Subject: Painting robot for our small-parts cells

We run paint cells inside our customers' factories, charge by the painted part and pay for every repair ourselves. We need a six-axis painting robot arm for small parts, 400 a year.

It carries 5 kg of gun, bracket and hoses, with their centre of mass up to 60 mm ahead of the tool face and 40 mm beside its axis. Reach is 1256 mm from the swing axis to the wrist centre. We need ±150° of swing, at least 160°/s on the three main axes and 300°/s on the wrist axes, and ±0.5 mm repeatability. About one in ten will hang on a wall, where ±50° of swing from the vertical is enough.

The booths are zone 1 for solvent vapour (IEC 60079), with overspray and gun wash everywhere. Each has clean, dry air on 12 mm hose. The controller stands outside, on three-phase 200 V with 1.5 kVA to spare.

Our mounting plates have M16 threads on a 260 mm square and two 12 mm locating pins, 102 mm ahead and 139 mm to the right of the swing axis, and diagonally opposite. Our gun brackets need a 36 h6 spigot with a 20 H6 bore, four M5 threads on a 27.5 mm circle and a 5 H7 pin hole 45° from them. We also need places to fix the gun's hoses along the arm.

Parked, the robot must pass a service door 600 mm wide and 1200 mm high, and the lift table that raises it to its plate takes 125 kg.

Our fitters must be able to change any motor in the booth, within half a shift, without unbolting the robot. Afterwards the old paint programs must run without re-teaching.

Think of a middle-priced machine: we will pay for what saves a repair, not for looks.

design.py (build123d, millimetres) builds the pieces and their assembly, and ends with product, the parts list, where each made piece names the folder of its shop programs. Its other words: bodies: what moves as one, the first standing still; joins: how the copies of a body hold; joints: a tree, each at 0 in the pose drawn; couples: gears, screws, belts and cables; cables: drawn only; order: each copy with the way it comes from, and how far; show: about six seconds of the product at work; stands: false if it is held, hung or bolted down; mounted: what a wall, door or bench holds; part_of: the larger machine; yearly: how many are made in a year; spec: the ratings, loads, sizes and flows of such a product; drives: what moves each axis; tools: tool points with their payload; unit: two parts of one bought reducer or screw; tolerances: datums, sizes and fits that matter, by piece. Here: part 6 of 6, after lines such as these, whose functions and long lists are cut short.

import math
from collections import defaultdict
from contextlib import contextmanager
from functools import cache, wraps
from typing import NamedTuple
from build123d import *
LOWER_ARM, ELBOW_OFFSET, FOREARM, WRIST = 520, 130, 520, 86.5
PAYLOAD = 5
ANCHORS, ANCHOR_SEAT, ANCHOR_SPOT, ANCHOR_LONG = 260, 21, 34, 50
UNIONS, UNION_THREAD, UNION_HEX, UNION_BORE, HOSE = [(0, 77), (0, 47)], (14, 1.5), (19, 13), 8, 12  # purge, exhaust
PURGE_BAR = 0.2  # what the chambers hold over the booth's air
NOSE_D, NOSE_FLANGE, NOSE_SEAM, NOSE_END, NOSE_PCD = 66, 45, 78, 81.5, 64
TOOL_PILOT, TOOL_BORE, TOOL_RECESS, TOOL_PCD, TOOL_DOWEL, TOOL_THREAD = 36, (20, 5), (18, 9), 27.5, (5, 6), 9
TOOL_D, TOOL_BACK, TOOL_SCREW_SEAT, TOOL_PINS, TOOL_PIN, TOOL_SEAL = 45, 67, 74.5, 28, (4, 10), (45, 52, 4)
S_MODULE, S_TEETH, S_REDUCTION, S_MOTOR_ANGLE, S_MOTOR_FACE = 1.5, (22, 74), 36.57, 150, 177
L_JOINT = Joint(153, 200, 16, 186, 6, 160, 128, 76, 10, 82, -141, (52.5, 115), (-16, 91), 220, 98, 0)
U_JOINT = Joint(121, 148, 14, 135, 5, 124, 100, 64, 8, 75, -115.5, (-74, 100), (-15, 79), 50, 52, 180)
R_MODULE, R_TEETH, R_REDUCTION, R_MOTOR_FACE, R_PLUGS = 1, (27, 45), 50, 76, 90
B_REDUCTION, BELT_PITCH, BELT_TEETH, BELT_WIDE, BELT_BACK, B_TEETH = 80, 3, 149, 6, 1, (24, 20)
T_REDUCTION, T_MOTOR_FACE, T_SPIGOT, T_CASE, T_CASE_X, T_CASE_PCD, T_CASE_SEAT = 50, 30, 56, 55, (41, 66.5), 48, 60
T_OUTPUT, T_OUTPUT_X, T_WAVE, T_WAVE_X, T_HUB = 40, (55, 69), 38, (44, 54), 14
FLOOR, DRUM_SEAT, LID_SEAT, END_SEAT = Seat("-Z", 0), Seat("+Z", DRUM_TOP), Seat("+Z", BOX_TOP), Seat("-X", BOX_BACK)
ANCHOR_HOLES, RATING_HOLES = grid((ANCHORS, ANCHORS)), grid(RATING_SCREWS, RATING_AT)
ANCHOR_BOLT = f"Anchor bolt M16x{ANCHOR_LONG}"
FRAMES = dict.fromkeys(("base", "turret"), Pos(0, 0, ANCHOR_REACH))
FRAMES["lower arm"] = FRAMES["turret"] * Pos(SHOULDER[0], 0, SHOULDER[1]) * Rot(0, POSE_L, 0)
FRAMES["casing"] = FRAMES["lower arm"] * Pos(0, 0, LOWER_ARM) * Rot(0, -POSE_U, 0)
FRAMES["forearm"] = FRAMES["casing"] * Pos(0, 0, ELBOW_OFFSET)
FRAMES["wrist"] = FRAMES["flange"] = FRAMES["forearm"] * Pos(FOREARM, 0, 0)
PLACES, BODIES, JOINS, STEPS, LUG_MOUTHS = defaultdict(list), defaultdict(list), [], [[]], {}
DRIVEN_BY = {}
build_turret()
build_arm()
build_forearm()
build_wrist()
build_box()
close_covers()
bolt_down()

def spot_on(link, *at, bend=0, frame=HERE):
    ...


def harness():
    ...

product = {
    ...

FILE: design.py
    "couples": [
        {"follows": "S input", "drive": "S", "ratio": S_REDUCTION, "between": ["S reducer input-1", "S reducer carrier-1"], "unit": True},
        {"follows": "S rotor", "drive": "S input", "ratio": -S_TEETH[1] / S_TEETH[0], "between": ["S pinion-1", "S centre gear-1"]},
        {"follows": "L rotor", "drive": "L", "ratio": L_JOINT.ratio, "between": ["L reducer input gear-1", "L reducer output-1"], "unit": True},
        {"follows": "U rotor", "drive": "U", "ratio": -U_JOINT.ratio, "between": ["U reducer input gear-1", "U reducer output-1"], "unit": True},
        {"follows": "R input", "drive": "R", "ratio": -R_REDUCTION, "between": ["R wave generator-1", "R reducer output-1"], "unit": True},
        {"follows": "R rotor", "drive": "R input", "ratio": -R_TEETH[1] / R_TEETH[0], "between": ["R pinion-1", "R gear-1"]},
        {"follows": "B input", "drive": "B", "ratio": -B_REDUCTION, "between": ["B wave generator-1", "B reducer output-1"], "unit": True},
        {"follows": "B rotor", "drive": "B input", "between": ["B input pulley-1", "B motor pulley-1"], "belt": "Belt-1"},
        {"follows": "T rotor", "drive": "T", "ratio": -T_REDUCTION, "between": ["T wave generator-1", "T reducer output-1"], "unit": True},
    ],
    # Rated: motor times ratio times efficiency, or the reducer's rating where that is less. Peak: the reducer's limit.
    "drives": [
        {"joint": axis, "by": DRIVEN_BY[axis], "rated": rated, "peak": peak, "speed": speed, "brake": True}
        for axis, rated, peak, speed in (("S", 240, 660, 185), ("L", 410, 1020, 185), ("U", 130, 410, 185), ("R", 19, 56, 360), ("B", 10, 30, 410), ("T", 5.4, 18, 500))
    ],
    "tools": [{"on": "Tool flange-1", "at": tuple((FRAMES["flange"] * Pos(WRIST, 0, 0)).position), "payload_kg": PAYLOAD}],
    # The cabinet (three-phase 200 V, 1.5 kVA) holds the amplifiers, the contactors, the safety barriers and the stop circuit.
    # Motor rail: six amplifiers, 200 V, through the power lead-in and the power connector; one orange cable a motor carries
    #   U, V, W, earth and the brake pair. Rated and peak: S 4.4 and 17 A, L 6.4 and 23 A (1.5 mm2, 40 A poles, 30 A plugs),
    #   U 2.5 and 9.3 A (0.75 mm2, 16 A poles, 30 A plug), R, B and T 0.9 and 3.1 A each (0.3 mm2, 16 A poles, 5 A plugs).
    # Brake rail: 24 V, 2 A from the cabinet's brake outputs, in the same cables; each brake closes when its 0.25 to 0.4 A stop.
    # Encoder rail: 5 V, 0.6 A through the barriers, the signal lead-in and the encoder board; one grey cable a motor carries
    #   5 V, 0 V, the serial pair and the backup pair.
    # Backup rail: 3.6 V, under 1 mA from the fused battery pack, through a diode and a resistor on the board.
    # Earth: each motor's earth core bonds the link that carries it; green wires bond the end plate, the base, the lower arm and
    #   the forearm (0.03 ohm), and a ribbon of six 0.25 mm2 cores goes on from the T connector's flange to the wrist. The gun brings its own earth lead.
    # The pressure switch compares the box with the booth through the white tube, and closes a 24 V barrier input through the
    #   board. It, the booth door and the stop buttons at the cabinet and pendant drop the contactors and the brake rail.
    # Purge air goes from the upper union through the manifold and three blue tubes, and back through every chamber to the
    #   lower union; its regulators and valves stand outside the robot. The motors shed their heat through the castings.
    # Between their clips the round cables twist by less than 360 degrees a metre. The flat leads are drawn as their cores, without the webs between them
    "cables": harness(),
    "order": STEPS[0],
    "show": [
        {"move": {"S": -35, "L": 55, "U": 25, "B": -40}, "seconds": 1.2},
        {"move": {"S": 35, "R": 25, "T": 90}, "seconds": 1.1},
        {"move": {"L": 75, "U": 20, "B": 35}, "seconds": 0.6},
        {"move": {"S": -35, "R": -25, "T": -90}, "seconds": 1.1},
        {"move": {"L": 98, "U": 35, "R": 0, "B": -110, "T": 0}, "seconds": 0.9},
        {"move": {"S": 35, "B": 60, "R": 60}, "seconds": 1},
        {"move": {"S": 0, "L": 0, "U": 0, "R": 0, "B": 0}, "seconds": 1.2},
    ],
    "stands": False,
    "part_of": "paint booth, whose floor plate takes the anchor bolts",
    "mounted": ["Base-1", *(f"{ANCHOR_BOLT}-{k + 1}" for k in range(len(ANCHOR_HOLES)))],
    "tolerances": {
        "Tool flange": {
            "general": "ISO 2768-mK",
            "datums": [(TOOL_PINS / 2, 0, T_OUTPUT_X[1]), (T_OUTPUT / 2, 0, (TOOL_BACK + T_OUTPUT_X[1]) / 2)],
            "features": [{"at": (0, 0, (NOSE_END + WRIST) / 2), "d": d, "size": band} for d, band in ((TOOL_PILOT, "h6"), (TOOL_BORE[0], "H6"))],
        },
    },
    "spec": {
        "grams": 110000, "volts": 200, "watts": 1500,
        "mates": [["Tool flange-1", f"PCD {TOOL_PCD}"], ["Base-1", f"holes {ANCHORS}"]],
        "loads": [{"on": "Tool flange-1", "newtons": round(9.81 * PAYLOAD), "way": (0, 0, -1)}],
        "flows": [{"of": "air", "bar": PURGE_BAR, "bore": UNION_BORE, **{end: tuple(spot_on("base", END_SEAT.level - 5, *p)[1]) for end, p in zip(("in", "out"), UNIONS)}}],
    },
}
